**Kick-off: AC servo motor with holding function for a robot axis**

A specialist robot maker, selling and servicing through dealers, needs a servo motor for the main axes of its mid-size arm. Dealers will also stock it as a spare. Volume is 5,000 a year.

**Performance**
- 11 N m at 3,300 rpm (3.8 kW), and 44 N m for 3 s.
- The inverter runs on 400 V mains and gives 12 A lasting, 55 A peak.
- With power off, the motor holds 16 N m without play, hot or cold. 24 V at 1 A is available to free it.
- Turned without current, its torque varies by less than 0.1 N m.
- It reports rotor position within one turn, and winding temperature. The controller reads any common sensor.
- 20,000 h at rated speed, with 700 N across the middle of the spline.

**Fit**
- Arm: recess for a 130 j6 pilot 3.5 mm high; four M10 bolts on a 165 mm circle (IEC FF165).
- Reducer: spline DIN 5480 W24 x 0.6 x 38, 25 mm long, ending 42 mm in front of the flange face. Gear oil reaches the flange.
- Room behind the flange face: 260 mm long and 145 mm square. On the cable side, 130 mm from the shaft's axis.
- Cables end in M23 plugs, six-way and twelve-way. Each must be able to leave forward, rearward or to one side.
- Mass: 15.5 kg at most.

**Surroundings**
IP65, 40 °C ambient, no fan or coolant.

**Service**
A dealer's fitter must be able to turn the axis by hand with the motor in place, and reset the position sensor without drawing the rotor.

**Cost and works**
Factory cost: 600 euros. We are a motor builder with our own machine shop. For small splines we own only a 25-degree hob, and a new one needs approval. Two fitters do all final assembly.

## Design

**What the axis asks of the shaft**

Rated power is 11 N m × 346 rad/s = 3.8 kW. The peak is four times the rated torque, so the magnetic circuit is sized by the peak and the winding by the rated duty.

The side load acts 29.5 mm in front of the flange face. The thinnest loaded section is the 20 mm neck, 23.5 mm further back. Bending there is 700 N × 23.5 mm / 785 mm³ = 21 MPa, and torsion is 44 N m / 1,571 mm³ = 28 MPa. Together that is about 53 MPa, which is light for 42CrMo4: even tripled by the sharp step beside it, it is 160 MPa, against a fatigue strength of about 450 MPa when quenched and tempered. The spline's flanks carry about 8 MPa at peak if all 38 teeth share.

**How long a stack**

The frame leaves room for a stator of 125 mm outside and 72 mm bore. With a rotor of 70.8 mm and a 60 mm stack, the shear at the gap is 11 N m / (2 × 236 cm³) = 23 kPa rated and 93 kPa at peak. A 40 mm stack would need 35 and 140 kPa, and the teeth already saturate at peak with 60 mm. An 80 mm stack runs cooler but adds about 1.8 kg, more than the mass limit leaves. I take 60 mm.

**Twelve separate poles**

A one-piece stator has to be wound through its slot mouths, here 2.5 mm wide, and fills perhaps 45% of the coil space. Poles wound singly and then closed into a ring take 150 turns of 0.63 mm wire in about 71 mm², which is 66% copper. At 9.4 A and 0.36 ohm a phase, the loss is 3 × 9.4² × 0.36 = 95 W cold. The one-piece stator would lose half as much again, and there is no fan to carry it off.

Each tooth passes about 1.0 mWb through 11 × 60 mm, or 1.5 T. With four coils in parallel and eight magnet poles, torque is 1.5 × 4 × 0.15 Wb × √2 = 1.27 N m an ampere, and about 1.17 warm. Rated current is then 9.4 A. Saturation raises the peak to an estimated 47 A. At 3,300 rpm the winding makes about 254 V between lines, so 400 V mains leaves room.

Twelve teeth and eight poles cog every 15 degrees. The rotor's two halves are staggered by 7.5 degrees, so that their main cogging cancels. One lamination serves both halves, because the front half is turned over.

**Holding the poles when the aluminium grows**

The housing outgrows the steel ring by 0.00143 mm a kelvin. A shrink fit of 0.1 mm is therefore gone at about 90 °C, and the path for the heat goes with it. So epoxy on the poles sets at 150 °C in the gap that has opened. Metal and film then still grip by 0.06 mm at 110 °C. A dowel keys the ring.

**Brake, bearings and their order**

A spring-applied brake on a toothed hub has play, which the axis would feel. A permanent-magnet brake with its armature on a flat spring has none. Its 2,000 N of pull, less some 60 N for the spring, at a friction of 0.3 and a mean radius of 38 mm, holds 22 N m. It takes 18 W, or 0.75 A.

Behind the rear bearing, the brake would save no length and would shorten the bearing span to about 110 mm. Between rotor and bearing, the span is 161 mm and the front bearing carries 700 × 208 / 161 = 904 N. A 6206 (19.5 kN) then lasts about 50,000 h at 3,300 rpm. A 6205 (14.0 kN) in front would give 19,000 h and miss the target. At the rear, 204 N and the wave spring's axial 120 N count as about 390 N, so a 6205 is ample, at over 200,000 h.

The rear bearing locates the rotor. If the front one did, 150 mm of aluminium would outgrow the shaft by 0.16 mm when hot, half of the brake's 0.3 mm gap. Now only 16 mm of aluminium counts. The front bearing floats against a wave spring. One nut clamps rear inner ring, spacer, shims and brake hub against a shoulder, and the shims set the gap.

**Three short housings**

Iron housings would add some 5.7 kg to an estimated 3.4 kg of aluminium and break the mass limit. A single cast pot about 200 mm deep, with 1 degree of draft, would leave 3.5 mm a side to turn away. So the middle is a 6063 extrusion: constant section, no draft, sound metal under the shrink fit, and a cheap tool.

Flange shield and rear housing are A356 cast in gravity dies, since an 11 mm flange and lobes of 11 mm radius are too thick for sound pressure castings. The thin cover is pressure die-cast in A380. Spigots centre the housings and dowels clock them. Four M6 x 100 screws clamp all three, with 17 mm of thread in the rear housing. At 9 kN each they resist 4 × 9,000 × 0.15 × 0.071 = 380 N m by friction.

**Stampings, mouldings and the spline**

At 1,440 pole and 120 rotor laminations a motor, stamping is the only choice. The lead guard and bobbins are moulded in PPS-GF40 for the heat, the plug in PA6-GF30.

The standard spline has 30-degree flanks. Our 25-degree hob, even with changed tooth shift and the tips ground to size, would only come within about 0.05 mm of them, and the teeth would bear on the reducer's hub along an edge. So the shaft needs a 30-degree hob to DIN 5480, module 0.6, for which I ask approval; every 1,000 euros it costs is 20 cents a motor in the first year. Its roots lie at 22.55 mm, clear of the hub's teeth at 22.8 mm. Those of a gear hob, at 21.7 mm, would notch the shaft 0.4 mm deeper.

**Position sensor and what is bought**

An optical encoder costs more and suffers behind a bearing that may reach 100 to 120 °C. A size 21 resolver has no electronics, and serves the cost aim. Brake, resolver, bearings, seal and connectors are all catalogue parts.

**Leads and connectors**

A ring-shaped board joins the coils. Three phase leads of 2.5 mm² run over a guard round the turning brake parts and up under the power connector. The resolver's leads come forward from the rear, apart from the phases. The two swivel elbows stand 28 mm apart across the motor and 21 mm apart along it, so that each turns through about 260 degrees beside the other. The leads are crimped straight to the contacts, which saves a plug but makes a connector slow to replace.

**Assembly and service**

The fitters build bearing, brake and guard into the rear housing, pass the rotor through, tighten the nut and try the brake's gap through windows in the guard. The stator then slides over the magnets on a fixture, with the shaft held between centres. Shield, seal, resolver, connectors and cover follow. In service, a plug opens onto a 12 mm hexagon on the shaft's tail. With the cover off, three clamps free the resolver.

**Check against the brief**

- 11 N m at 3,300 rpm: met electrically at 9.4 A; winding temperature at 40 °C ambient to be tested.
- 44 N m for 3 s within 55 A: to be tested; 47 A estimated.
- Holding 16 N m without play: met cold with 22 N m; about 18 N m expected hot, to be tested. 24 V, 1 A: met, 0.75 A.
- Torque variation under 0.1 N m: to be tested.
- Position and temperature signals: met, by winding sensor and by a resolver with one pole pair, which its order must still name.
- 20,000 h: met for bearing fatigue; grease life at 100 to 120 °C to be tested. This is the weakest point of a motor without a fan. If the life worked out from the measured temperature falls short, the grease must change before release.
- Arm interface: met, with a 130 j6 pilot 3.5 mm high and four 11 mm holes on a 165 mm circle. Spline: size met; it is 25 mm long with chamfer and run-out, and 22.5 mm of that has full teeth. Flanks: missed with the hob we own; those from the new one are to be gauged in a hub.
- Room: met, with 235 mm behind the flange face, 142 mm square, and 117 mm on the cable side.
- Cable directions: met. From forward, the power elbow turns 183 degrees and the signal elbow 258 the opposite way, so each reaches one side and rearward.
- Mass: met, 13.9 kg.
- IP65: to be tested; a lip seal and eight O-rings close the joints.
- Gear oil: the FKM seal's sprung lip faces it and runs at 4.8 m/s; tightness and wear over 20,000 h are to be tested.
- Turning by hand: met only with 24 V on the brake, which has no hand release. Once freed, the arm can drop on the fitter, and a hot brake, with about 18 N m against 16 and less while it slips, may not catch it. So the arm must first hang from a hoist. With the robot switched off and its inverter discharged, the fitter then changes the power plug for a service lead, which we supply to dealers: a 24 V, 1 A supply, a varistor and a hold-to-run button, wired to the brake's two contacts alone. That cuts off the inverter, and the button reaches to the hexagon. Resetting the sensor: met.
- 600 euros: not costed, so open until quotes and shop hours are added up, which must precede release. The extrusion, the resolver and the catalogue parts serve it.
- 5,000 a year with two fitters: not shown. If each works 1,600 hours a year, they have 38 minutes a motor; a trial build must be timed against that.

I won't release the shaft before the hob is approved, nor the motor before the service lead is ready and the robot maker has put it and the hoist in the service manual.

design.py (build123d, millimetres) builds the pieces and their assembly, and ends with product, the parts list, where each made piece names the folder of its shop programs. Its other words: bodies: what moves as one, the first standing still; joins: how the copies of a body hold; joints: a tree, each at 0 in the pose drawn; after: joints that move first; holds_by: the pair that keeps a setting, or hand, or load; flexible: thin and springy; stops: copies that meet at the end of a range; cables: drawn only; order: each copy with the way it comes from, and how far; show: about six seconds of the product at work; stands: false if it is held, hung or bolted down; mounted: what a wall, door or bench holds; bends: pressed aside as the other moves; part_of: the larger machine; in_place: wound, tied or threaded where it sits; yearly: how many are made in a year; spec: the ratings, loads, sizes and flows of such a product; drives: what moves each axis; tolerances: datums, sizes and fits that matter, by piece. Part 1 of 3:

FILE: design.py
"""AC servo motor for a robot axis: 142 mm frame, eight poles, holding brake and resolver.

Round pieces have z along the shaft, toward the drive end, and y toward the connectors.
"""

import functools
import math

from build123d import *


def polar(radius, angle):
    return radius * math.cos(math.radians(angle)), radius * math.sin(math.radians(angle))


def slope(length, angle):
    return length * math.tan(math.radians(angle))


# Flange: IEC 60072 FF165, form B5
FRAME = 142
FLANGE_T = 11
FLANGE_CLIP = 9
PLATE_DRAFT = 1.5
PILOT_D, PILOT_H = 130, 3.5
BOLT_D = 11
BOLT_HOLES = [polar(165 / 2, 45 + 90 * k) for k in range(4)]
BOLT_SEAT_D = 22  # faced flush with the plate's back, for a washer ISO 7089 M10

# Lengths of the four housings, back from the flange face
SHIELD_L, STACK, REAR_L, COVER_T = 30, 60, 111, 4
REAR_Z = -SHIELD_L - STACK
COVER_Z = REAR_Z - REAR_L

# The section that they share
HALF = 70.5
CORNER_R = 70
SIDE_R = 136
LOBE_R = 11
LOBE_CIRCLE = 137.5 / 2
SIDE_LOBE = polar(LOBE_CIRCLE, 30)
TOP_LOBE = (34, 60.5)
GROOVE_R, GROOVE_DEPTH = 1.1, 0.8
TOP_GROOVES = [side * (21 + 5 * k) for side in (-1, 1) for k in range(4)]
FLANK_GROOVES = (9, 25)  # degrees round the top lobes
NECK_FLARE = [(4, 0), (2.5, 0.25), (1.2, 0.95), (0, 3)]  # from the flange plate, and how far out

# Joints between the housings
STOCK, COVER_STOCK = 1, 0.5  # left where they are machined: on the gravity castings, and on the die-cast cover
PLAY = 0.04  # of a spigot in its recess
SWELL = 0.13  # the stator housing's spigots grow by so much when the poles are shrunk in
SPIGOT_D, SPIGOT_L, RECESS_L = 131, 5, 5.5
COVER_SPIGOT_D = 128
CORD, CORD_GROOVE_W, CORD_GROOVE_DEPTH, CORD_AT = 1.5, 2, 1.15, 2.5  # O-rings
LEAD_IN = 0.5
TIE_CIRCLE = 71
TIE_HOLES = [polar(TIE_CIRCLE, 30 + 90 * k) for k in range(4)]
SPARE_LOBES = [polar(TIE_CIRCLE, 60 + 90 * k) for k in range(4)]
TIE_L, TIE_SINK, TIE_SINK_D, TIE_THREAD = 100, 7, 11, 19  # M6
COVER_HOLES = [polar(LOBE_CIRCLE, 30 + 90 * k) for k in range(4)]
COVER_SCREW_L, COVER_THREAD = 16, 14  # M5
DOWEL_D, DOWEL_L, DOWEL_IN, DOWEL_CLEAR = 4, 10, 6, 4.2  # ISO 2338 m6; they clock what a spigot centres
DOWEL_SEAT = DOWEL_D - 0.02  # reamed H7 to this size, so that the aluminium still grips them when hot
DOWEL_LEAD_IN = 0.3
DOWEL_AT, BRAKE_DOWEL_AT = polar(70.5, 292), polar(44.5, 270)
PRY_AT, PRY_D, PRY_DEPTH = [(side * 22, -72) for side in (-1, 1)], 12, 1.5  # in the foot, to lever the cover off
TAP_DRILL = {3: 2.5, 4: 3.3, 5: 4.2, 6: 5}
PITCH = {3: 0.5, 4: 0.7, 5: 0.8, 6: 1}
CLEAR = {3: 3.4, 4: 4.5, 5: 5.5, 6: 6.6}
SINK_D = {3: 6.8, 4: 9.1, 5: 11.4}  # countersinks for ISO 10642

# Front bearing 6206, its wave spring and the shaft seal
FRONT_BORE, FRONT_OD, FRONT_W = 30, 62, 16
FRONT_Z = -25.5
WAVE_OD, WAVE_ID, WAVE_T, WAVE_H = 61.6, 52.3, 0.7, 2.8
WAVE_BITE = 0.3  # it is 4.4 high when free, and is drawn this far into its seat
WAVE_SEAT = FRONT_Z + FRONT_W + WAVE_H
SEAL_D, SEAL_OD, SEAL_W, SEAL_Z = 28, 40, 7, -4.5
SEAL_HUB_Z, SEAL_LIP_D = 3, 34
SEAT_PLAY, SEAT_GRIP = 0.01, 0.01  # H6 in the housings; k5 on the shaft, under the front bearing and the brake's hub
RING_CORNER, ABUTMENT_D = 1, 35.6  # the rings' corner radius, and the least shoulder for a 6206

# Rear housing, from its front face
WALL_Z, WALL_T = -80, 6
BACK_BORE, BACK_OD, BACK_W = 25, 52, 15  # bearing 6205
RETAINER_D, RETAINER_T, RETAINER_BORE, RETAINER_NOSE = 76, 4, 44, 1
RETAINER_NIP = 0.25  # it stands this far off the wall, so that its nose clamps the narrowest ring too
BACK_Z = WALL_Z - RETAINER_NOSE - BACK_W
SHOULDER_D, SHOULDER_T = 45, 2.5
SOCKET_ROOM_D = 49  # behind the shoulder, for the nut's socket of diameter 45
CORES_MEET = BACK_Z - SHOULDER_T - STOCK
HUB_END = -123
HUB_HOLES = [polar(31, 30 + 120 * k) for k in range(3)]
RETAINER_THREAD, CLAMP_THREAD = 10, 8
EARTH_AT, EARTH_Z, EARTH_THREAD = (32, 45), -94, 9
PAD_R, PAD_PROUD, FRONT_PAD_L, REAR_PAD_L = 7, 0.6, 17, 19
PASSAGE_AT, PASSAGE_W, PASSAGE_FROM, PASSAGE_ARC = 58, 7, 68, 48  # for the leads, through the bearing wall
WAY_D, WAY_FLOOR = 18, 55  # under each connector

# Cover, from its joint face
DISC_D, DISC_H = 118, 0.7
BOSS_ROOT_D, BOSS_TIP_D, BOSS_Z, BOSS_WALL = 82, 77, -28.2, 2.8
SPOT_D, SPOT_Z = 49, -27.2
PLUG_D, PLUG_PITCH, PLUG_L = 32, 1.5, 8  # EN 60423 entry M32 x 1.5
PLUG_HEAD_D, PLUG_HEAD_H, PLUG_CROWN = 39, 5, 1.5
PLUG_SLOT = (16, 1.8, 2)
PLUG_RELIEF_D, PLUG_RELIEF_W = 30, 2  # the thread is chased after moulding
COLLAR_Z = -19.5

# Connector plate and M23 connectors
PLATE_W, PLATE_L, PLATE_T, PLATE_Z = 73, 54, 4, -169
PLATE_HOLES = [(32 * a, 22.5 * b) for a in (-1, 1) for b in (-1, 1)]
PLATE_THREAD = 5.5
PLATE_RING = 20  # the plate lies metal on metal, with an O-ring of this bore round each way, inside the connectors' screws
PLATE_TOP = HALF + PLATE_T
POWER_AT, SIGNAL_AT, SPARE_AT = (14, -10), (-14, 11), (25, 14)  # across the plate, and toward the rear
PORT_D = 17
BASE_W, BASE_SEAT, BASE_H = 25.7, 5, 12
BASE_HOLES = [(9.9 * a, 9.9 * b) for a in (-1, 1) for b in (-1, 1)]
ELBOW_R, ELBOW_AXIS, ELBOW_L, ELBOW_BORE = 12.7, 28.7, 26.5, 20
FLUTE_R, FLUTE_DEPTH, FLUTES = 0.4, 0.25, (-7, 30, 52)  # along each side of the barrel, in degrees above its middle
COUPLING_D, COUPLING_END = 23, 44.5  # M23 x 1, for the plugs of the robot's cables
INSERT_X, INSERT_L, CONTACT_X, CONTACT_L = 22, 10, 15, 26
POWER_PINS = [polar(5.5, 30 + 60 * k) for k in range(6)]
SIGNAL_PINS = [polar(6, -20 + 40 * k) for k in range(9)] + [polar(2.3, 90 + 120 * k) for k in range(3)]
CAP_D, CAP_L, CAP_FLOOR, CAP_RIM_D, CAP_RIM_L = 25.8, 19.5, 1.8, 28, 3.6
CAP_LOBES, CAP_SCALLOP, CAP_GROOVES = 6, 0.8, (-15, -5.5, 5.5, 15)  # the rim: ribbed lobes between smooth scallops
CAP_BORE, CAP_RIBS, CAP_RIB_R, CAP_RIB_L, CAP_GRIP = 23.1, 3, 0.8, 12, 0.3  # only its ribs bear on the crests of the thread

# Labels, left blank
FOIL = 0.2
SIGN_SIDE, SIGN_CORNER, TOP_SIGN_Z, SIDE_SIGN_Z = 30, 2, -119, -122.5
RATING_W, RATING_L, RATING_Z = 36, 67, -55.5

# Stator: twelve poles, with x along the tooth
POLES = 12
POLE_ANGLES = [(k + 0.5) * 360 / POLES for k in range(POLES)]
PHASES = ("U", "V", "W")
COIL_PHASES = [PHASES[-k % len(PHASES)] for k in range(POLES)]  # IEC 60034-8: U, V, W turns the shaft clockwise, seen from the drive end
SHEET = 0.5
SHEETS = round(STACK / SHEET)
STATOR_D, STATOR_BORE = 125, 72
# A bonded shrink fit. The housing outgrows the steel by 0.00143 a kelvin, so at 150 C it stands 0.043 a side off the poles, and the epoxy on them sets in that gap.
# Metal and film together then grip by 0.19 cold and by 0.06 at 110 C: the joint, which is also the way for the heat, is never pulled open.
SHRINK = 0.1
STOP_D, STOP_RELIEF = 122, (1.5, 0.3)  # the shoulder that the poles stop on, and the groove before it
TOOTH_W, SHOE_X, YOKE_X, SLOT_MOUTH = 11, 38.4, 54.5, 2.5
TONGUE_AT, TONGUE_R = 59.5, 1.5
NOTCH_X, KEY_ANGLE, KEY_Z, KEY_L = 60.3, POLE_ANGLES[10], -20, 8  # each pole's back is notched; a dowel through the housing keys one of them
BOBBIN_WALL, BOBBIN_END, BOBBIN_FLANGE, BOBBIN_PLAY = 1, 2, 1.2, 0.05
BOBBIN_LAP, BOBBIN_TONGUE = 3, 0.9  # the halves overlap at both ends of the tooth
INNER_FLANGE, OUTER_FLANGE = (10, 76), (13.9, 82)  # from the tooth's middle, and long
POST_X, POST_W, POST_Y, SEAT_Y, POST_FROM = 53.45, 4.4, 6, 1.8, 33
POST_Z, BOARD_SEAT = 42, 44
PIN_D, PIN_L, PIN_DEPTH, PIN_GRIP, PIN_AT = 1.2, 9.5, 4.5, 0.06, (56, 3.5)  # the pin's knurl bites into the post; it is drawn plain
COIL_X, COIL_BUILD = (39.7, 53), (3.4, 7.3)  # at the bore, and at the yoke
LINER_T, LINER_LEG, LINER_L, LINER_R = 0.2, 7, 68, 1  # it covers the yoke's joint, and is tucked behind both bobbins
POT_BORE, POT_FRONT = 75, 45.5  # the resin round the end windings
SEPARATOR_T, SEPARATOR_W, SEPARATOR_L, SEPARATOR_AT = 0.5, 16, 80, 47.8
BOARD_D, BOARD_BORE, BOARD_T = 122, 76, 1.6
BOARD_Z = -SHIELD_L - STACK / 2 - BOARD_SEAT
LEAD_CIRCLE = 56.5  # the leads run between the guard and the housing's wall
PHASE_PADS = [polar(LEAD_CIRCLE, angle) for angle in (94, 86, 60)]
LEAD_D, SLEEVE_D, SLEEVE_L = 2.8, 5.5, 10  # bonded sleeves take pull and bending off the solder joints
PIN_HOLE, LEAD_HOLE, SENSOR_HOLE = 1.4, 3, 4
SENSOR_POLE, SENSOR_X, SENSOR_Z, SENSOR_D, SENSOR_L, SENSOR_WAY = 3, 45, -38.4, 2.6, 10, 10.5

# Rotor
MAGNET_ROWS, MAGNET_ARC, MAGNET_T, MAGNET_L = 8, 40, 3.5, 29.5  # each has 0.25 for glue and tolerance at either end
STAGGER = 360 / math.lcm(POLES, MAGNET_ROWS) / 2  # between the core's halves: half a period of the cogging, whose second harmonic the arc cancels
CORE_D, CORE_BORE, CORE_GRIP = 63.2, 36, 0.05
BAND_T = 0.3  # leaves 0.6 of running clearance
END_PLATE_D, END_PLATE_T, END_PLATE_GRIP = 70, 3, 0.05
CORE_KEY, CORE_KEYWAY = (10, 8, 50), 5  # DIN 6885, and its depth in the shaft
BRAKE_KEY, BRAKE_KEYWAY = (8, 7, 20), 4

# Permanent-magnet brake
BRAKE_D, BRAKE_L, BRAKE_BORE, BRAKE_PILOT = 100, 38, 48, 2.5
BRAKE_HOLES = [polar(44.5, 45 + 90 * k) for k in range(4)]
BRAKE_THREAD = 12
BRAKE_RIM_R, BRAKE_CORE_R, BRAKE_BYPASS = 45, 33, 0.4  # inside the outer pole, outside the inner, and the gap between the two
BRAKE_BACK, BRAKE_MAGNET, BRAKE_DISC, BRAKE_COIL_L = 13, (84, 50, 3), 6, 13  # one behind the other, from its back
OUTLET_W, OUTLET_Z, OUTLET_H = 11, (3, 10), 1.5  # for its leads; it clocks the guard
ARMATURE_T, BRAKE_GAP, BRAKE_SPRING_T = 6, 0.3, 0.8  # the spring beats the pull that the coil leaves, cold and hot
RIVET_CIRCLE = 36
BRAKE_HUB_BORE, BRAKE_HUB_L, BRAKE_HUB_T = 30, 25, 5.7
SHIM_T = 1  # a pack of 0.7 to 1.3 behind the hub sets the gap; it is drawn as one ring
POLE_FACE_Z = REAR_Z + WALL_Z + BRAKE_L
BRAKE_HUB_Z = POLE_FACE_Z + ARMATURE_T + BRAKE_GAP + BRAKE_SPRING_T + BRAKE_HUB_T
SPACER_Z = REAR_Z + BACK_Z + BACK_W
SPACER_L = BRAKE_HUB_Z - BRAKE_HUB_L - SHIM_T - SPACER_Z
SPACER_D, SPACER_NOSE_D, SPACER_NOSE_L, SPACER_BORE = 35, 31.3, 4, BACK_BORE + 0.05  # the nose is the abutment of a sealed 6205

# Lead guard on the brake, from its rear end
GUARD_L, GUARD_STEP, GUARD_WALL, GUARD_PLAY, GUARD_ROOM, GUARD_DRAFT = 49.5, 31, 1.5, 0.15, 1.5, 0.55
GUARD_NOTCH_X, GUARD_NOTCH_W, GUARD_NOTCH_L = 16.5, 12, 10
GAUGE_W, GAUGE_L, GAUGE_ANGLES = 16, 15.5, (0, 180, 270)  # windows for a cranked feeler gauge in the brake's gap

# Resolver, size 21, from the rear housing's front face
RESOLVER_D, RESOLVER_L, RESOLVER_Z = 52.4, 18, -107
RESOLVER_BORE, RESOLVER_ROTOR_D, RESOLVER_ROTOR_L = 17, 32, 20
RESOLVER_NOSE = (1.5, 3)  # high and long: it keys the rotor to the shaft, in line with the core's key
CLAMP_T, CLAMP_RELIEF = 2, 0.4
CLAMP_RISE = HUB_END - RESOLVER_Z + RESOLVER_L

TIP_Z, SPLINE_L, SPLINE_D = 42, 25, 23.88  # DIN 5480 W24 x 0.6 x 38 x 8f
SPLINE_TEETH, SPLINE_MODULE, SPLINE_ANGLE, SPLINE_SHIFT = 38, 0.6, 30, 0.45
SPLINE_THIN, SPLINE_FORM_D = 0.04, 22.7  # the fit comes off the teeth, whose flanks bear from this diameter up
SPLINE_ROOT_D, SPLINE_ROOT_W = 22.55, 0.42  # a DIN 5480 hob cuts to 2.3 modules under the 24, and the fit takes it 0.07 deeper
NECK_D, TRACK_Z = 20, 6
COLLAR_D, COLLAR_L = 41, 6
CORE_END = REAR_Z - END_PLATE_T
HUB_SEAT_Z = BRAKE_HUB_Z - BRAKE_HUB_L + 1
# One nut clamps inner ring, spacer, shims and brake hub against the shaft's shoulder, with about 15 kN.
# The ring, clamped and lightly loaded, sits on j5, so that the rotor is drawn out of it without harm to the balls.
NUT_Z, NUT_H = REAR_Z + BACK_Z, 8.2
TAIL_Z = REAR_Z + RESOLVER_Z + 1
TAIL_NUT_Z = TAIL_Z - RESOLVER_ROTOR_L
NUT_PITCH, TAIL_THREAD_D, TAIL_PITCH = 1.5, 15, 1
HEX_Z, HEX_FLATS, END_Z = -223, 12, -229  # for turning the axis by hand
RELIEF_W, RELIEF_DEPTH = 2, 0.3
# DIN 5406 lock washer as (bore, ring, over the teeth, thickness, teeth, tab's width, floor of its slot)
MB2 = (TAIL_THREAD_D, 21, 28, 1, 11, 4, 5.8)
CENTRE_D = 5

# Limits of the fits, as (under, over) their nominal size
FIT_K5, FIT_J5, FIT_H6, FIT_J6 = (0.002, 0.011), (-0.004, 0.005), (0, 0.019), (-0.011, 0.014)  # ISO 286, at diameters 30, 25, 52 to 62, and 130
FIT_PUNCHED = (-0.035, 0.035)  # the bore of the rotor's laminations

UP = (Align.CENTER, Align.CENTER, Align.MIN)
DOWN = (Align.CENTER, Align.CENTER, Align.MAX)


def profile(*points):
    """A section to revolve about z, through (r, z), or (r, z, radius of that corner)."""
    with BuildSketch(Plane.XZ) as section:
        with BuildLine():
            Polyline(*[p[:2] for p in points], close=True)
        make_face()
        for r, z, radius in [p for p in points if len(p) == 3]:
            fillet(section.vertices().sort_by_distance((r, z, 0))[0], radius)
    return section.sketch


def outline(z=0, grow=0):
    """The housings' section: flat top and foot, crowned sides, eight lobes, and corners recessed for the flange bolts."""
    x, y = SIDE_LOBE
    dx, dy = polar(LOBE_R + grow, 87)
    with BuildSketch(Plane.XY.offset(z)) as section:
        with Locations((HALF - SIDE_R, 0)):
            Circle(SIDE_R + grow)
        with Locations((0, y / 2)):
            Rectangle(2 * FRAME, y, mode=Mode.INTERSECT)
        Circle(CORNER_R + grow)
        Rectangle(2 * TOP_LOBE[0], 2 * FRAME)
        with Locations(SIDE_LOBE, TOP_LOBE):
            Circle(LOBE_R + grow)
        Polygon((x, y), (x + dx, y + dy), (x + dx - 20, y + dy + slope(20, 3)), (x - 20, y), align=None)
        Rectangle(FRAME, HALF + grow, align=Align.MIN, mode=Mode.INTERSECT)
        mirror(about=Plane.YZ)
        mirror(about=Plane.XZ)
        fillet([v for v in section.vertices() if abs(math.hypot(v.X, v.Y) - CORNER_R - grow) < 0.01], 1.5)
        fillet([v for v in section.vertices() if 1 < abs(v.Y) < y - 1], 4)
    return section.sketch


def blind_hole(d, thread):
    """The section of a tapped hole going down from z = 0: the thread, the drill's depth beyond it, and its point."""
    r, depth = TAP_DRILL[d] / 2, thread + 3 * PITCH[d]
    with BuildPart() as hole:
        revolve(profile((0, 0), (d / 2, 0), (d / 2, -thread), (r, -thread), (r, -depth), (0, -depth - slope(r, 20))), Axis.Z)
    return hole.part


def dowel_hole(d, depth):
    """Going down from z = 0, with its lead-in and the drill's point."""
    with BuildPart() as hole:
        revolve(profile((0, 0), (d / 2 + DOWEL_LEAD_IN, 0), (d / 2, -DOWEL_LEAD_IN), (d / 2, -depth), (0, -depth - slope(d / 2, 20))), Axis.Z)
    return hole.part


# ---------------------------------------------------------------- housings


@functools.cache
def flange_shield_casting():
    draft, flush_at = 1.1, 8  # the neck is flush with the stator housing where the rating label ends
    rear, back = -SHIELD_L - STOCK, -FLANGE_T
    grown = lambda z: slope(z + SHIELD_L - flush_at, draft)
    with BuildPart() as casting:
        with BuildSketch(Plane.XY.offset(back)) as plate:
            Rectangle(FRAME, FRAME)
            chamfer(plate.vertices(), FLANGE_CLIP)
            fillet(plate.vertices(), 1.5)
        extrude(amount=FLANGE_T + STOCK, taper=PLATE_DRAFT)
        with BuildPart() as neck:
            loft([outline(rear, grown(rear))] + [outline(back - gap, grown(back - gap) + out) for gap, out in NECK_FLARE], ruled=True)
            extrude(plate.sketch, amount=-SHIELD_L, taper=1, mode=Mode.INTERSECT)
            with Locations(*[(x, HALF + 0.2, rear) for x in TOP_GROOVES]):
                Cone(GROOVE_R, GROOVE_R - 0.35, back - rear, align=UP, mode=Mode.SUBTRACT)
        with Locations(*[(x, y, back) for x, y in BOLT_HOLES]):  # stock on the bolts' seats
            Cone(BOLT_SEAT_D / 2 - 2, BOLT_SEAT_D / 2 - 1.5, STOCK, align=DOWN)
        # Pilot ring, recessed face and the hub for seal and bearing
        top, hub, seal, bore = PILOT_H + STOCK, SEAL_HUB_Z + STOCK, SEAL_OD / 2 - STOCK, FRONT_OD / 2 - STOCK
        pilot, lip = PILOT_D / 2 + STOCK, SEAL_LIP_D / 2 - STOCK
        revolve(profile((0, 0), (pilot + 2, 0), (pilot + 2, STOCK), (pilot + 0.15, STOCK, 1), (pilot, top), (0, top)), Axis.Z)
        revolve(profile((0, top), (60.5, top), (59.8, -5, 3), (37, -5, 1.5), (36.2, -1.7, 1.5), (25.3, -1.7, 2), (25, hub), (seal, hub),
                        (seal - 0.4, SEAL_Z + STOCK, 1), (lip + 0.2, SEAL_Z + STOCK), (lip, WAVE_SEAT - STOCK), (0, WAVE_SEAT - STOCK)), Axis.Z, mode=Mode.SUBTRACT)
        # Room for the end windings, round the bearing hub
        mouth = SPIGOT_D / 2 - STOCK
        revolve(profile((0, rear), (mouth, rear), (mouth - 0.8, back, 3), (36.1, back, 2), (35.4, FRONT_Z), (bore, FRONT_Z), (bore - 0.7, WAVE_SEAT - STOCK, 1), (0, WAVE_SEAT - STOCK)), Axis.Z, mode=Mode.SUBTRACT)
    return casting.part


def make_flange_shield():
    pilot, recess, bore, seal = PILOT_D / 2, SPIGOT_D / 2, (FRONT_OD + SEAT_PLAY) / 2, SEAL_OD / 2
    with BuildPart() as shield:
        add(flange_shield_casting())
        # Joint face, recess and bearing seat
        rear = -SHIELD_L
        revolve(profile((0, rear - 1), (FRAME, rear - 1), (FRAME, rear), (recess + LEAD_IN, rear), (recess, rear + LEAD_IN), (recess, rear + RECESS_L), (40, rear + RECESS_L), (40, FRONT_Z),
                        (bore + LEAD_IN, FRONT_Z), (bore, FRONT_Z + LEAD_IN), (bore, WAVE_SEAT), (SEAL_LIP_D / 2, WAVE_SEAT), (SEAL_LIP_D / 2, SEAL_Z), (0, SEAL_Z)), Axis.Z, mode=Mode.SUBTRACT)
        # Flange face, pilot and seal seat
        revolve(profile((0, 5), (FRAME, 5), (FRAME, 0), (pilot, 0), (pilot, PILOT_H - LEAD_IN), (pilot - LEAD_IN, PILOT_H), (40, PILOT_H), (40, SEAL_HUB_Z),
                        (seal + 0.3, SEAL_HUB_Z), (seal, SEAL_HUB_Z - 1), (seal, SEAL_Z), (0, SEAL_Z)), Axis.Z, mode=Mode.SUBTRACT)
        with Locations(*BOLT_HOLES):
            Hole(BOLT_D / 2)
            with Locations((0, 0, -FLANGE_T)):
                Cylinder(BOLT_SEAT_D / 2, SHIELD_L, align=DOWN, mode=Mode.SUBTRACT)
        with Locations(Location((*DOWEL_AT, rear), (180, 0, 0))):
            add(dowel_hole(DOWEL_CLEAR, DOWEL_L - DOWEL_IN + 1), mode=Mode.SUBTRACT)
        with Locations(*TIE_HOLES):
            Cylinder(TIE_SINK_D / 2, TIE_SINK, align=DOWN, mode=Mode.SUBTRACT)
            Hole(CLEAR[6] / 2)
    return shield.part


def stator_housing_section():
    """The extruded profile, with stock in its bore."""
    reach = LOBE_R + GROOVE_R - GROOVE_DEPTH
    with BuildSketch() as section:
        add(outline())
        with Locations(*[(x, HALF + GROOVE_R - GROOVE_DEPTH) for x in TOP_GROOVES]):
            Circle(GROOVE_R, mode=Mode.SUBTRACT)
        with Locations(*[(side * (TOP_LOBE[0] + x), TOP_LOBE[1] + y) for side in (-1, 1) for x, y in [polar(reach, a) for a in FLANK_GROOVES]]):
            Circle(GROOVE_R, mode=Mode.SUBTRACT)
        with Locations(*TIE_HOLES, *SPARE_LOBES):
            Circle(7 / 2, mode=Mode.SUBTRACT)
        Circle(STOP_D / 2 - 1, mode=Mode.SUBTRACT)
    return section.sketch


def make_stator_housing():
    spigot, bore, stop, face, tip = (SPIGOT_D - PLAY - SWELL) / 2, (STATOR_D - SHRINK) / 2, STOP_D / 2, STACK / 2, STACK / 2 + SPIGOT_L
    groove, near, far = (SPIGOT_D - SWELL) / 2 - CORD_GROOVE_DEPTH, face + CORD_AT - CORD_GROOVE_W / 2, face + CORD_AT + CORD_GROOVE_W / 2
    wide, deep = STOP_RELIEF
    with BuildPart() as housing:
        extrude(stator_housing_section(), amount=tip)
        revolve(profile((FRAME, face), (spigot, face), (spigot, near), (groove, near), (groove, far), (spigot, far), (spigot, tip - LEAD_IN), (spigot - LEAD_IN, tip), (FRAME, tip)), Axis.Z, mode=Mode.SUBTRACT)
        with Locations((*DOWEL_AT, face)):
            add(dowel_hole(DOWEL_SEAT, DOWEL_IN + 2), mode=Mode.SUBTRACT)
        mirror(about=Plane.XY)
        # The shrink fit, open to the rear, with its shoulder and the hole for its key
        revolve(profile((0, -tip), (bore + LEAD_IN, -tip), (bore, LEAD_IN - tip), (bore, face - wide), (bore + deep, face - wide), (bore + deep, face), (stop, face), (stop, tip), (0, tip)), Axis.Z, mode=Mode.SUBTRACT)
        with Locations(Rot(0, 0, KEY_ANGLE) * Pos(stop, 0, KEY_Z) * Rot(0, 90, 0)):
            Cylinder(DOWEL_SEAT / 2, CORNER_R, align=UP, mode=Mode.SUBTRACT)
    return housing.part


def rear_housing_skin():
    with BuildPart() as skin:
        extrude(outline(STOCK), amount=-REAR_L - 2 * STOCK)
        x, y = [c + (LOBE_R + PAD_PROUD - PAD_R) / math.sqrt(2) for c in SIDE_LOBE]
        with Locations((x, y, STOCK), (-x, -y, STOCK)):
            Cylinder(PAD_R, FRONT_PAD_L + STOCK, align=DOWN)
        with Locations((-x, y, -REAR_L - STOCK), (x, -y, -REAR_L - STOCK)):
            Cylinder(PAD_R, REAR_PAD_L + STOCK, align=UP)
        with BuildSketch(Plane.XZ.offset(-HALF)):  # stock on the plate's seat, which is milled flush
            with Locations((0, PLATE_Z - REAR_Z)):
                Rectangle(2 * TOP_LOBE[0], PLATE_L + 2)
        extrude(amount=-STOCK, taper=30)
    return skin.part


def rear_housing_front_room():
    """For the board and the brake, with the rough seats of brake and bearing."""
    mouth, floor, rim, bore = SPIGOT_D / 2 - STOCK, WALL_Z + STOCK, WALL_Z + BRAKE_PILOT, BACK_OD / 2 - STOCK
    brake, shoulder = BRAKE_D / 2 - STOCK, SHOULDER_D / 2 - STOCK
    with BuildPart() as room:
        revolve(profile((0, STOCK), (mouth, STOCK), (mouth - slope(-WALL_Z, 1), WALL_Z, 3), (54, WALL_Z, 1.5), (53.7, rim), (brake + 0.2, rim), (brake, floor, 1),
                        (bore + 0.2, floor), (bore - 0.5, BACK_Z + STOCK, 1), (shoulder, BACK_Z + STOCK), (shoulder - 0.3, CORES_MEET), (0, CORES_MEET)), Axis.Z)
    return room.part


def rear_housing_back_room():
    """Round the hub that carries bearing and resolver."""
    mouth, rear, floor, end, bore = COVER_SPIGOT_D / 2 - STOCK, -REAR_L - STOCK, WALL_Z - WALL_T, HUB_END - STOCK, RESOLVER_D / 2 - STOCK
    with BuildPart() as room:
        revolve(profile((0, end - 1), (mouth, end - 1), (mouth, rear), (mouth - 0.9, floor, 3), (31.8, floor, 3), (30.6, end), (bore + 0.2, end), (bore - 0.5, RESOLVER_Z - STOCK, 1),
                        (SOCKET_ROOM_D / 2 - STOCK, RESOLVER_Z - STOCK), (SOCKET_ROOM_D / 2 - STOCK - 0.3, CORES_MEET), (0, CORES_MEET)), Axis.Z)
        with BuildSketch(Plane.XY.offset(floor)):
            with Locations(*HUB_HOLES):
                Circle(5)
        extrude(amount=end - floor, taper=1.3, mode=Mode.SUBTRACT)
        for wide, high, taper in (11, floor - EARTH_Z, 3), (14, 2, 45):  # the earth screw's boss, and its foot
            with BuildSketch(Plane.XY.offset(floor)):
                SlotCenterPoint(Vector(EARTH_AT) * 1.1, EARTH_AT, wide)
            extrude(amount=-high, taper=taper, mode=Mode.SUBTRACT)
    return room.part


def rear_housing_passage():
    """Through the top of the bearing wall."""
    with BuildPart() as passage:
        with BuildSketch(Plane.XY.offset(WALL_Z + 3)):
            with BuildLine():
                arc = CenterArc((0, 0), PASSAGE_AT, PASSAGE_FROM, PASSAGE_ARC)
            SlotArc(arc, PASSAGE_W)
        extrude(amount=-WALL_T - 6, taper=2)
    return passage.part


def rear_housing_ways():
    """One under each connector."""
    deep = HALF + STOCK - WAY_FLOOR
    with BuildPart() as ways:
        with Locations(*[Location((x, HALF + STOCK, PLATE_Z - REAR_Z - y), (-90, 0, 0)) for x, y in (POWER_AT, SIGNAL_AT)]):
            Cone(WAY_D / 2 - slope(deep, 2), WAY_D / 2, deep, align=DOWN)
    return ways.part


@functools.cache
def rear_housing_casting():
    with BuildPart() as casting:
        add(rear_housing_skin())
        with Locations((0, 0, -REAR_L)):
            Cylinder(40, -REAR_L - HUB_END + STOCK, align=DOWN)
        add([rear_housing_front_room(), rear_housing_back_room(), rear_housing_passage(), rear_housing_ways()], mode=Mode.SUBTRACT)
    return casting.part


def make_rear_housing():
    recess, brake, bore, shoulder = SPIGOT_D / 2, (BRAKE_D + PLAY) / 2, (BACK_OD + SEAT_PLAY) / 2, SHOULDER_D / 2
    cover, resolver, socket, rim = COVER_SPIGOT_D / 2, (RESOLVER_D + PLAY) / 2, SOCKET_ROOM_D / 2, WALL_Z + BRAKE_PILOT
    with BuildPart() as housing:
        add(rear_housing_casting())
        # Joint face, recess, and the seats of brake and bearing
        revolve(profile((0, 1), (FRAME, 1), (FRAME, 0), (recess + LEAD_IN, 0), (recess, -LEAD_IN), (recess, -RECESS_L), (brake + LEAD_IN, -RECESS_L), (brake + LEAD_IN, rim), (brake, rim - LEAD_IN), (brake, WALL_Z),
                        (bore + LEAD_IN, WALL_Z), (bore, WALL_Z - LEAD_IN), (bore, BACK_Z), (shoulder, BACK_Z), (shoulder, RESOLVER_Z), (0, RESOLVER_Z)), Axis.Z, mode=Mode.SUBTRACT)
        # Cover face, its recess, the resolver's seat, and the room round the nut
        revolve(profile((0, HUB_END - 1), (FRAME, HUB_END - 1), (FRAME, -REAR_L), (cover + LEAD_IN, -REAR_L), (cover, LEAD_IN - REAR_L), (cover, RECESS_L - REAR_L), (45, RECESS_L - REAR_L), (45, HUB_END),
                        (resolver + LEAD_IN, HUB_END), (resolver, HUB_END + LEAD_IN), (resolver, RESOLVER_Z), (socket, RESOLVER_Z), (socket, BACK_Z - SHOULDER_T), (0, BACK_Z - SHOULDER_T)), Axis.Z, mode=Mode.SUBTRACT)
        with Locations(*[(x, y, -REAR_L) for x, y in PRY_AT]):
            Cylinder(PRY_D / 2, PRY_DEPTH, align=UP, mode=Mode.SUBTRACT)
        # The plate's seat, with a groove round each way
        with Locations((0, HALF, 0)):
            Box(FRAME, 2 * STOCK, REAR_L, align=(Align.CENTER, Align.MIN, Align.MAX), mode=Mode.SUBTRACT)
        with Locations(*[Location((x, HALF, PLATE_Z - REAR_Z - y), (90, 0, 0)) for x, y in (POWER_AT, SIGNAL_AT)]):
            add(make_ring(PLATE_RING + 2 * CORD_GROOVE_W, PLATE_RING, CORD_GROOVE_DEPTH), mode=Mode.SUBTRACT)
        with Locations(DOWEL_AT):
            add(dowel_hole(DOWEL_CLEAR, DOWEL_L - DOWEL_IN + 1), mode=Mode.SUBTRACT)
        with Locations((*BRAKE_DOWEL_AT, WALL_Z)):
            add(dowel_hole(DOWEL_SEAT, WALL_T + 1), mode=Mode.SUBTRACT)
        with Locations(*TIE_HOLES):
            add(blind_hole(6, TIE_THREAD), mode=Mode.SUBTRACT)
        with Locations(*[(x, y, WALL_Z) for x, y in HUB_HOLES]):
            add(blind_hole(4, RETAINER_THREAD), mode=Mode.SUBTRACT)
        with Locations(*[(x, y, WALL_Z) for x, y in BRAKE_HOLES]):
            Cylinder(CLEAR[6] / 2, WALL_T, align=DOWN, mode=Mode.SUBTRACT)
        for places, z, d, thread in (COVER_HOLES, -REAR_L, 5, COVER_THREAD), (HUB_HOLES, HUB_END, 3, CLAMP_THREAD), ([EARTH_AT], EARTH_Z, 4, EARTH_THREAD):
            with Locations(*[Location((x, y, z), (180, 0, 0)) for x, y in places]):
                add(blind_hole(d, thread), mode=Mode.SUBTRACT)
        with Locations(*[Location((x, HALF, PLATE_Z - REAR_Z - y), (-90, 0, 0)) for x, y in PLATE_HOLES]):
            add(blind_hole(3, PLATE_THREAD), mode=Mode.SUBTRACT)
    return housing.part


@functools.cache
def cover_casting():
    root, tip, disc = BOSS_ROOT_D / 2, BOSS_TIP_D / 2, -COVER_T - DISC_H
    spigot, inner, top = COVER_SPIGOT_D / 2 + COVER_STOCK, BOSS_Z + 3.5, SPIGOT_L + COVER_STOCK
    with BuildPart() as casting:
        loft([outline(COVER_STOCK), outline(1 - COVER_T, -0.15), outline(-COVER_T, -0.9)], ruled=True)
        revolve(profile((0, top), (spigot - 0.1, top), (spigot + 0.1, COVER_STOCK, 0.8), (spigot + 2, COVER_STOCK), (spigot + 2, 0), (DISC_D / 2 + DISC_H, 0), (DISC_D / 2 + DISC_H, -COVER_T), (DISC_D / 2, disc), (root + 2, disc), (root, disc - 2),
                        (tip, BOSS_Z + 2), (tip - 2.3, BOSS_Z), (0, BOSS_Z)), Axis.Z)
        # The hollow of the boss, and the collar for the plug
        revolve(profile((0, top), (60.5, top), (60, -1.2, 1.5), (root - BOSS_WALL + 0.3, -1.2, 3), (tip - BOSS_WALL, inner, 1.5), (19.7, inner, 1.5), (19.3, COLLAR_Z), (14.8, COLLAR_Z), (14.3, BOSS_Z), (0, BOSS_Z)), Axis.Z, mode=Mode.SUBTRACT)
    return casting.part


def make_cover():
    spigot, groove = (COVER_SPIGOT_D - PLAY) / 2, COVER_SPIGOT_D / 2 - CORD_GROOVE_DEPTH
    near, far = CORD_AT - CORD_GROOVE_W / 2, CORD_AT + CORD_GROOVE_W / 2
    with BuildPart() as cover:
        add(cover_casting())
        revolve(profile((FRAME, 0), (spigot, 0), (spigot, near), (groove, near), (groove, far), (spigot, far), (spigot, SPIGOT_L - LEAD_IN), (spigot - LEAD_IN, SPIGOT_L), (0, SPIGOT_L), (0, SPIGOT_L + 1), (FRAME, SPIGOT_L + 1)), Axis.Z, mode=Mode.SUBTRACT)
        revolve(profile((0, BOSS_Z), (SPOT_D / 2, BOSS_Z), (SPOT_D / 2, SPOT_Z), (PLUG_D / 2, SPOT_Z), (PLUG_D / 2, COLLAR_Z), (0, COLLAR_Z)), Axis.Z, mode=Mode.SUBTRACT)
        with Locations(*[Location((x, y, -COVER_T), (180, 0, 0)) for x, y in COVER_HOLES]):
            CounterSinkHole(CLEAR[5] / 2, SINK_D[5] / 2, COVER_T, 90)
    return cover.part


def plug_moulding():
    """Its sealing face lies on z = 0, and its thread points up."""
    thread, head, (slot_l, slot_w, slot_depth) = PLUG_D / 2, PLUG_HEAD_D / 2, PLUG_SLOT
    crown = -PLUG_HEAD_H - PLUG_CROWN
    with BuildPart() as plug:
        with BuildSketch(Plane.XZ):
            with BuildLine():
                Polyline((0, crown + 3.5), (thread - 2.7, crown + 3.5), (thread - 2.4, PLUG_L), (thread - 1, PLUG_L), (thread, PLUG_L - 1), (thread, -1.15),
                         (thread + CORD_GROOVE_W, -1.15), (thread + CORD_GROOVE_W + 0.1, 0), (head, 0), (head - 0.2, -PLUG_HEAD_H))
                TangentArc((0, crown), (head - 0.2, -PLUG_HEAD_H), tangent=(1, 0))
                Line((0, crown), (0, crown + 3.5))
            make_face()
        revolve(axis=Axis.Z)
        with BuildSketch(Plane.XY.offset(crown)):
            Rectangle(slot_l, slot_w)
        extrude(amount=slot_depth, taper=3, mode=Mode.SUBTRACT)
    return plug.part


def make_plug():
    with BuildPart() as plug:
        add(plug_moulding())
        revolve(profile((PLUG_RELIEF_D / 2, 0.1), (PLUG_D, 0.1), (PLUG_D, PLUG_RELIEF_W), (PLUG_RELIEF_D / 2, PLUG_RELIEF_W)), Axis.Z, mode=Mode.SUBTRACT)
    return plug.part


# ---------------------------------------------------------------- connectors and labels


def make_connector_plate():
    with BuildPart() as plate:
        with BuildSketch():
            RectangleRounded(PLATE_W, PLATE_L, 1.5)
            with Locations(POWER_AT, SIGNAL_AT):
                Circle(PORT_D / 2, mode=Mode.SUBTRACT)
                with Locations(*BASE_HOLES):
                    Circle(3 / 2, mode=Mode.SUBTRACT)  # M3
            with Locations(SPARE_AT):
                Circle(4 / 2, mode=Mode.SUBTRACT)  # M4, unused
        extrude(amount=PLATE_T)
        with Locations(*[(x, y, PLATE_T) for x, y in PLATE_HOLES]):
            CounterSinkHole(CLEAR[3] / 2, SINK_D[3] / 2, PLATE_T, 90)
    return plate.part


def make_connector_base():
    with BuildPart() as base:
        revolve(profile((PORT_D / 2, 0), (9.5, 0), (9.5, 1.15), (11.5, 1.15), (11.5, 0), (18, 0), (18, BASE_SEAT - 0.5), (12.8, 8.5), (12.8, BASE_H - 1.2), (11.8, BASE_H),
                        (ELBOW_BORE / 2, BASE_H), (ELBOW_BORE / 2, 4), (PORT_D / 2, 4)), Axis.Z)
        with BuildSketch():
            RectangleRounded(BASE_W, BASE_W, 2)
        extrude(amount=BASE_H, mode=Mode.INTERSECT)
        with Locations(*[(x, y, BASE_H) for x, y in BASE_HOLES]):
            CounterBoreHole(3.2 / 2, 3.05, BASE_H - BASE_SEAT)
    return base.part


def make_connector_elbow():
    """It stands on the base's z = 0, and its mouth points along x."""
    r, top, hood = ELBOW_R, ELBOW_AXIS + ELBOW_R, 8
    with BuildPart() as elbow:
        # The hood: a round back under a faceted roof, with a slanted lower edge
        with BuildSketch():
            Circle(r)
            Rectangle(hood, 2 * r, align=(Align.MIN, Align.CENTER))
        extrude(amount=top)
        with BuildSketch(Plane.YZ):
            Polygon((r + 1, 0), (r + 1, top - 11.3), (10.6, top - 5.4), (3.5, top), (-3.5, top), (-10.6, top - 5.4), (-r - 1, top - 11.3), (-r - 1, 0), align=None)
        extrude(amount=r + 1, both=True, mode=Mode.INTERSECT)
        with BuildSketch(Plane.XZ):
            Polygon((-r - 1, 0), (r + 1, 0), (r + 1, ELBOW_AXIS - 1), (4.5, ELBOW_AXIS - 1), (-r - 1, BASE_H + 3), align=None)
        extrude(amount=r + 1, both=True, mode=Mode.SUBTRACT)
        # The swivel neck
        revolve(profile((0, 4), (ELBOW_BORE / 2, 4), (ELBOW_BORE / 2, BASE_H), (11.6, BASE_H), (12.1, BASE_H + 4), (12.1, ELBOW_AXIS), (0, ELBOW_AXIS)), Axis.Z)
        # The barrel, with its ridge, flutes, side pads and coupling thread
        with BuildSketch(Plane.YZ.offset(hood - 1)):
            with Locations((0, ELBOW_AXIS)):
                Circle(r - 0.1)
                Rectangle(7, r, align=(Align.CENTER, Align.MIN))
        extrude(amount=ELBOW_L - hood + 1)
        with BuildSketch(Plane.YZ.offset(-r)):
            with Locations(*[(side * y, ELBOW_AXIS + z) for side in (-1, 1) for y, z in [polar(r - 0.1 + FLUTE_R - FLUTE_DEPTH, a) for a in FLUTES[1:]]]):
                Circle(FLUTE_R)
        extrude(amount=r + ELBOW_L, mode=Mode.SUBTRACT)
        with BuildSketch(Plane.YZ.offset(hood + 3.5)):
            with Locations(*[(side * y, ELBOW_AXIS + z) for side in (-1, 1) for y, z in [polar(r - 0.1 + FLUTE_R - FLUTE_DEPTH, FLUTES[0])]]):
                Circle(FLUTE_R)
        extrude(amount=ELBOW_L, mode=Mode.SUBTRACT)
        with BuildSketch(Plane.XZ):
            with Locations((hood + 3.5, ELBOW_AXIS)):
                SlotOverall(18, 6.5, rotation=90)
        extrude(amount=r + 0.1, both=True)
        with BuildSketch(Plane.YZ.offset(ELBOW_L)):
            with Locations((0, ELBOW_AXIS)):
                Circle(COUPLING_D / 2)
        extrude(amount=COUPLING_END - ELBOW_L)
        # The way for the leads
        Cylinder(PORT_D / 2, ELBOW_AXIS + 4, align=UP, mode=Mode.SUBTRACT)
        with BuildSketch(Plane.YZ.offset(-2)):
            with Locations((0, ELBOW_AXIS)):
                Circle(ELBOW_BORE / 2)
        extrude(amount=COUPLING_END + 2, mode=Mode.SUBTRACT)
    return elbow.part


def make_insert(pins, d):
    with BuildPart() as insert:
        with BuildSketch():
            Circle(ELBOW_BORE / 2)
            with Locations(*pins):
                Circle(d / 2, mode=Mode.SUBTRACT)
        extrude(amount=INSERT_L)
        with Locations((0, ELBOW_BORE / 2 - 1.2, INSERT_L)):
            Box(2, 1.8, 12, align=UP)  # the key
    return insert.part


def make_contact(d):
    """Its crimp barrel and its latch lie against the two faces of the insert."""
    barrel, latch = INSERT_X - CONTACT_X, INSERT_X - CONTACT_X + INSERT_L
    with BuildPart() as contact:
        revolve(profile((0, 0), (0.8 * d, 0), (0.8 * d, barrel), (d / 2, barrel), (d / 2, latch), (0.8 * d, latch), (d / 2, latch + d), (d / 2, CONTACT_L - d / 2), (d / 4, CONTACT_L), (0, CONTACT_L)), Axis.Z)
    return contact.part


def make_cap():
    """Its floor lies on z = 0, and it opens downward."""
    mouth, rim, bore = CAP_FLOOR - CAP_L, CAP_FLOOR - CAP_RIM_L, CAP_BORE / 2
    with BuildPart() as cap:
        with BuildSketch(Plane.XY.offset(rim)):
            Circle(CAP_RIM_D / 2)
            with PolarLocations(CAP_RIM_D / 2 + 5 - CAP_SCALLOP, CAP_LOBES, 180 / CAP_LOBES):
                Circle(5, mode=Mode.SUBTRACT)
            for angle in CAP_GROOVES:
                with PolarLocations(CAP_RIM_D / 2 + 0.2, CAP_LOBES, angle):
                    Circle(0.6, mode=Mode.SUBTRACT)
        extrude(amount=CAP_RIM_L, taper=2)
        with Locations((0, 0, rim)):
            Cone(CAP_D / 2 - 0.2, CAP_D / 2, rim - mouth, align=DOWN)
        revolve(profile((0, 0), (bore, 0), (bore + slope(-mouth, 0.6), mouth), (0, mouth)), Axis.Z, mode=Mode.SUBTRACT)
        with PolarLocations((COUPLING_D - CAP_GRIP) / 2 + CAP_RIB_R, CAP_RIBS):
            Cone(CAP_RIB_R / 2, CAP_RIB_R, CAP_RIB_L, align=DOWN)
    return cap.part


def sign_outline():
    with BuildSketch() as sign:
        RegularPolygon(SIGN_SIDE / math.sqrt(3), 3)
        fillet(sign.vertices(), SIGN_CORNER)
    return sign.sketch


def make_top_label():
    with BuildPart() as label:
        extrude(sign_outline(), amount=FOIL)
    return label.part


def make_side_label():
    """The same triangle, lying on the crowned side."""
    with BuildPart() as label:
        with BuildSketch(Plane.YZ):
            with Locations((0, -SIDE_R)):
                Circle(SIDE_R + FOIL)
                Circle(SIDE_R, mode=Mode.SUBTRACT)
        extrude(amount=SIGN_SIDE, both=True)
        extrude(sign_outline(), amount=2, both=True, mode=Mode.INTERSECT)
    return label.part


def make_rating_label():
    with BuildPart() as label:
        with BuildSketch():
            RectangleRounded(RATING_W, RATING_L, 1.5)
        extrude(amount=FOIL)
    return label.part


# ---------------------------------------------------------------- stator


def pole_outline():
    edge, shoe = 180 / POLES, polar(STATOR_BORE / 2, 180 / POLES - math.degrees(SLOT_MOUTH / STATOR_BORE))
    with BuildSketch() as pole:
        with BuildLine():
            Polyline(shoe, (shoe[0] + 1.5, shoe[1] + 0.3), (SHOE_X, TOOTH_W / 2 + 1), (SHOE_X, TOOTH_W / 2), (YOKE_X, TOOTH_W / 2), (YOKE_X, slope(YOKE_X, edge)), polar(STATOR_D / 2, edge))
            mirror(about=Plane.XZ)
            ThreePointArc(polar(STATOR_D / 2, edge), (STATOR_D / 2, 0), polar(STATOR_D / 2, -edge))
            ThreePointArc(shoe, (STATOR_BORE / 2, 0), (shoe[0], -shoe[1]))
        make_face()
        with Locations((NOTCH_X, 0)):
            RectangleRounded(2 * DOWEL_D, DOWEL_D + PLAY, 0.3, align=(Align.MIN, Align.CENTER), mode=Mode.SUBTRACT)
    return pole.sketch


def make_pole_lamination():
    with BuildPart() as lamination:
        with BuildSketch():
            add(pole_outline())
            with Locations(polar(TONGUE_AT, 180 / POLES)):
                Circle(TONGUE_R)
            with Locations(polar(TONGUE_AT, -180 / POLES)):
                Circle(TONGUE_R + 0.03, mode=Mode.SUBTRACT)
        extrude(amount=SHEET)
    return lamination.part


def bobbin_room():
    """What the tooth takes up, with draft, and the rebate for the other half's tongue."""
    middle, end = (SHOE_X + YOKE_X) / 2, STACK / 2 + 2 * BOBBIN_PLAY
    with BuildPart() as room:
        with BuildSketch(Plane.XZ):
            with Locations((middle, 0)):
                Rectangle(30, 2 * end)
        extrude(amount=-TOOTH_W / 2 - BOBBIN_PLAY, taper=0.6)
        with Locations((middle, 0, -end - BOBBIN_TONGUE - BOBBIN_PLAY)):
            Box(29, BOBBIN_LAP, 2 * BOBBIN_TONGUE, align=(Align.CENTER, Align.MIN, Align.MIN))
    return room.part


def make_bobbin_half():
    """Two of them close round a tooth from its sides."""
    inner, outer, draft = SHOE_X + BOBBIN_PLAY, YOKE_X - BOBBIN_PLAY, 0.6
    left, right = (Align.MIN, Align.CENTER), (Align.MAX, Align.CENTER)
    with BuildPart() as bobbin:
        with BuildSketch(Plane.XZ):
            with Locations((inner + 0.5, 0)):
                Rectangle(outer - inner - 0.5, STACK + 2 * BOBBIN_END, align=left)
        extrude(amount=-TOOTH_W / 2 - BOBBIN_WALL, taper=draft)
        fillet(bobbin.edges().filter_by(Axis.X).group_by(Axis.Y)[-1], 2)
        for x, align, (wide, long) in (inner, left, INNER_FLANGE), (outer - LINER_T, right, OUTER_FLANGE):
            with BuildSketch(Plane.XZ):
                with Locations((x, 0)):
                    Rectangle(BOBBIN_FLANGE, long, align=align)
            extrude(amount=-wide, taper=draft)
        # A post at each end takes a terminal pin and carries the board
        for wide, end in (POST_Y, POST_Z), (SEAT_Y, BOARD_SEAT):
            with BuildSketch(Plane.XZ):
                with Locations(*[(POST_X, side * (end + POST_FROM) / 2) for side in (-1, 1)]):
                    Rectangle(POST_W, end - POST_FROM, align=left)
            extrude(amount=-wide, taper=draft)
        add(bobbin_room(), mode=Mode.SUBTRACT)
        with Locations((inner, 0, STACK / 2 + 2 * BOBBIN_PLAY)):
            Box(outer - inner, BOBBIN_LAP - 2 * BOBBIN_PLAY, BOBBIN_TONGUE, align=(Align.MIN, Align.MAX, Align.MIN))
        with Locations(*[(*PIN_AT, side * POST_Z) for side in (-1, 1)]):
            Cylinder((PIN_D - PIN_GRIP) / 2, 2 * PIN_DEPTH, mode=Mode.SUBTRACT)
    return bobbin.part


COIL_INSIDE = TOOTH_W + 2 * BOBBIN_WALL + 0.04, STACK + 2 * BOBBIN_END + 0.04
WRAPS = [(PIN_AT[0], side * PIN_AT[1], -POST_Z - 0.7) for side in (-1, 1)]


def coil_envelope():
    """The outside of the turns, with both ends led to the pins."""
    with BuildPart() as envelope:
        for x, build in zip(COIL_X, COIL_BUILD):
            with BuildSketch(Plane.YZ.offset(x)):
                RectangleRounded(*[size + 2 * build for size in COIL_INSIDE], 2 + build)
        loft()
        with Locations(*WRAPS):
            Cylinder(PIN_D / 2 + 0.65, 1.3)
            with Locations((-2.5, 0, 0)):
                Box(5, 0.6, 0.6)
            with Locations((-4.7, 0, 0)):
                Box(0.6, 0.6, 5, align=UP)
    return envelope.part


def make_coil():
    """150 turns of 0.63 wire."""
    # The turns are drawn as their envelope
    with BuildPart() as coil:
        add(coil_envelope())
        with BuildSketch(Plane.YZ):
            RectangleRounded(*COIL_INSIDE, 1.9)
        extrude(amount=YOKE_X, mode=Mode.SUBTRACT)
        with Locations(*WRAPS):
            Cylinder(PIN_D / 2 + 0.02, 2, mode=Mode.SUBTRACT)
    return coil.part


def make_terminal_pin():
    with BuildPart() as pin:
        Cylinder(PIN_D / 2, PIN_L, align=DOWN)
        chamfer(pin.edges().filter_by(GeomType.CIRCLE), 0.2)
    return pin.part


def make_phase_separator():
    with BuildPart() as separator:
        with BuildSketch():
            RectangleRounded(SEPARATOR_W, SEPARATOR_L, 1.5)
        extrude(amount=SEPARATOR_T)
    return separator.part

def make_slot_liner():
    """One leg lies on z = 0, and the other is folded up to lie on the next pole."""
    fold = 360 / POLES
    (x, z), (dx, dz) = polar(LINER_LEG, fold), polar(LINER_T, fold + 90)
    with BuildPart() as liner:
        extrude(profile((-LINER_LEG, 0), (0, 0, LINER_R + LINER_T), (x, z), (x + dx, z + dz), (-slope(LINER_T, fold / 2), LINER_T, LINER_R), (-LINER_LEG, LINER_T)), amount=LINER_L / 2, both=True)
    return liner.part


SEPARATOR_PLACE = Rot(0, 0, 180 / POLES) * Pos(SEPARATOR_AT, SEPARATOR_T / 2, 0) * Rot(90, 0, 0)
LINER_PLACE = Location(Plane(origin=(YOKE_X, slope(YOKE_X, 180 / POLES), 0), x_dir=(0, 1, 0), z_dir=(-1, 0, 0)))
SENSOR_PLACE = Pos(SENSOR_X, 0, SENSOR_Z) * Rot(90, 0, 0)
KEY_PLACE = Rot(0, 0, KEY_ANGLE) * Pos(NOTCH_X + 0.2, 0, KEY_Z) * Rot(0, 90, 0)


def wound_pole():
    """What a pole takes up, with its bobbin, coil, pins and papers."""
    left = (Align.MIN, Align.CENTER, Align.CENTER)
    with BuildPart() as pole:
        extrude(pole_outline(), amount=STACK / 2, both=True)
        add(coil_envelope())
        for start, end, (wide, long) in (SHOE_X, COIL_X[0], INNER_FLANGE), (COIL_X[1], YOKE_X, OUTER_FLANGE), (COIL_X[1], YOKE_X, (slope(YOKE_X, 180 / POLES), LINER_L)):
            with Locations((start, 0, 0)):
                Box(end - start, 2 * wide, long, align=left)
        for wide, end in (POST_Y, POST_Z), (SEAT_Y, BOARD_SEAT):
            with Locations(*[(POST_X, 0, side * (end + POST_FROM) / 2) for side in (-1, 1)]):
                Box(POST_W, 2 * wide, end - POST_FROM, align=left)
        with Locations(*WRAPS):
            Cylinder(PIN_D / 2, PIN_L)
        with Locations(SEPARATOR_PLACE):
            add(make_phase_separator())
    return pole.part


def make_potting():
    """Cast under vacuum, round a mandrel and up to the board: it fills the slots and closes in both end windings."""
    # The films that it leaves between turns, bobbins and papers are not drawn
    bore, mouth, rim, stop, face = STATOR_BORE / 2 + 0.1, POT_BORE / 2, (STATOR_D - SHRINK) / 2, STOP_D / 2, STACK / 2
    with BuildPart() as potting:
        revolve(profile((mouth, -BOARD_SEAT), (rim - 0.3, -BOARD_SEAT), (rim, -face - SPIGOT_L), (rim, face), (stop, face), (stop, face + SPIGOT_L), (stop - 0.3, POT_FRONT), (mouth + 0.3, POT_FRONT),
                        (mouth, face + 1), (bore, face + 1), (bore, -face - 1), (mouth - 0.3, -face - 1)), Axis.Z)
        with PolarLocations(0, POLES, POLE_ANGLES[0]):
            add(wound_pole(), mode=Mode.SUBTRACT)
        with Locations(KEY_PLACE * Pos(0, 0, -1)):
            Box(DOWEL_D, 2 * DOWEL_D, KEY_L, align=UP, mode=Mode.SUBTRACT)
        # The sensor, and its leads' way to the board
        with Locations(Rot(0, 0, POLE_ANGLES[SENSOR_POLE])):
            with Locations(SENSOR_PLACE * Pos(0, 0, SENSOR_L / 2)):
                Cylinder(SENSOR_D / 2, SENSOR_L / 2 + SENSOR_WAY, align=DOWN, mode=Mode.SUBTRACT)
            with Locations((SENSOR_X, SENSOR_WAY + 1, SENSOR_Z + 1)):
                Box(SENSOR_D + 0.2, SENSOR_WAY - SENSOR_L / 2, BOARD_SEAT, align=(Align.CENTER, Align.MAX, Align.MAX), mode=Mode.SUBTRACT)
    return potting.part


def on_pole(k, x, y):
    """A place on pole k, in the motor's cross-section."""
    return polar(math.hypot(x, y), POLE_ANGLES[k] + math.degrees(math.atan2(y, x)))


COIL_PINS = [[on_pole(k, PIN_AT[0], side * PIN_AT[1]) for side in (1, -1)] for k in range(POLES)]
SENSOR_PASS = on_pole(SENSOR_POLE, SENSOR_X, SENSOR_WAY)


def make_interconnection_board():
    with BuildPart() as board:
        with BuildSketch():
            Circle(BOARD_D / 2)
            Circle(BOARD_BORE / 2, mode=Mode.SUBTRACT)
            for places, d in (sum(COIL_PINS, []), PIN_HOLE), (PHASE_PADS, LEAD_HOLE), ([SENSOR_PASS], SENSOR_HOLE):
                with Locations(*places):
                    Circle(d / 2, mode=Mode.SUBTRACT)
        extrude(amount=BOARD_T)
    return board.part


def make_temperature_sensor():
    with BuildPart() as sensor:
        Cylinder(SENSOR_D / 2, SENSOR_L)
        fillet(sensor.edges().sort_by(Axis.Z)[-1], 1)
    return sensor.part




def shaft_profile(stock=0):
    """(r, z) from tip to tail; stock is left on the seats that are ground."""
    spline, neck, collar, core = SPLINE_D / 2, NECK_D / 2, COLLAR_D / 2, CORE_BORE / 2
    track, front, seat = SEAL_D / 2 + stock, (FRONT_BORE + SEAT_GRIP) / 2 + stock, core + stock
    hub, back, tail = (BRAKE_HUB_BORE + SEAT_GRIP) / 2 + stock, BACK_BORE / 2 + stock, (RESOLVER_BORE - 0.02) / 2
    nut, tail_nut, hexagon, c = BACK_BORE / 2, TAIL_THREAD_D / 2, 7, LEAD_IN
    return [(spline - 1.5, TIP_Z), (spline, TIP_Z - 1.5), (spline, TIP_Z - SPLINE_L + 1), (neck, TIP_Z - SPLINE_L - 3), (neck, TRACK_Z),
            (track - 1.35, TRACK_Z), (track, TRACK_Z - 3.5), (track, FRONT_Z + FRONT_W + 1.5), (front - c, FRONT_Z + FRONT_W + 1.5), (front, FRONT_Z + FRONT_W + 1), (front, FRONT_Z),
            (ABUTMENT_D / 2 + stock, FRONT_Z), (seat, FRONT_Z - 1.5), (seat, CORE_END), (collar - c, CORE_END), (collar, CORE_END - c),
            (collar, CORE_END - COLLAR_L + c), (collar - c, CORE_END - COLLAR_L), (core, CORE_END - COLLAR_L), (core, BRAKE_HUB_Z + 0.2), (core - 0.2, BRAKE_HUB_Z),
            (hub, BRAKE_HUB_Z), (hub, HUB_SEAT_Z + c), (hub - c, HUB_SEAT_Z), (back, HUB_SEAT_Z), (back, NUT_Z + 0.5), (nut, NUT_Z - 1), (nut, TAIL_Z + 1), (nut - 1, TAIL_Z),
            (tail, TAIL_Z), (tail, TAIL_NUT_Z), (tail_nut, TAIL_NUT_Z), (tail_nut, HEX_Z + c), (hexagon, HEX_Z), (hexagon, END_Z + 1), (hexagon - 1, END_Z)]


# Grooves in the shaft as (front edge, width, diameter): four reliefs for the wheel, and two for the threads
SHAFT_GROOVES = [(FRONT_Z + RELIEF_W, RELIEF_W, FRONT_BORE - 2 * RELIEF_DEPTH), (CORE_END + 1, 1, CORE_BORE - 2 * RELIEF_DEPTH),
                 (BRAKE_HUB_Z, RELIEF_W, BRAKE_HUB_BORE - 2 * RELIEF_DEPTH), (HUB_SEAT_Z, 1, BACK_BORE - 2 * RELIEF_DEPTH),
                 (NUT_Z + 1, 2.5, BACK_BORE - 2.2), (TAIL_NUT_Z + 1, 1.6, TAIL_THREAD_D - 1.5)]
# Keyways as (middle, width, length, floor): rotor core, brake hub, and the resolver's nose with its lock washer's tab
SHAFT_KEYWAYS = [(-SHIELD_L - STACK / 2, CORE_KEY[0], CORE_KEY[2], CORE_BORE / 2 - CORE_KEYWAY),
                 (BRAKE_HUB_Z - BRAKE_HUB_L / 2, BRAKE_KEY[0], BRAKE_KEY[2], BRAKE_HUB_BORE / 2 - BRAKE_KEYWAY),
                 (TAIL_NUT_Z - 5, MB2[-2], 21, MB2[-1])]
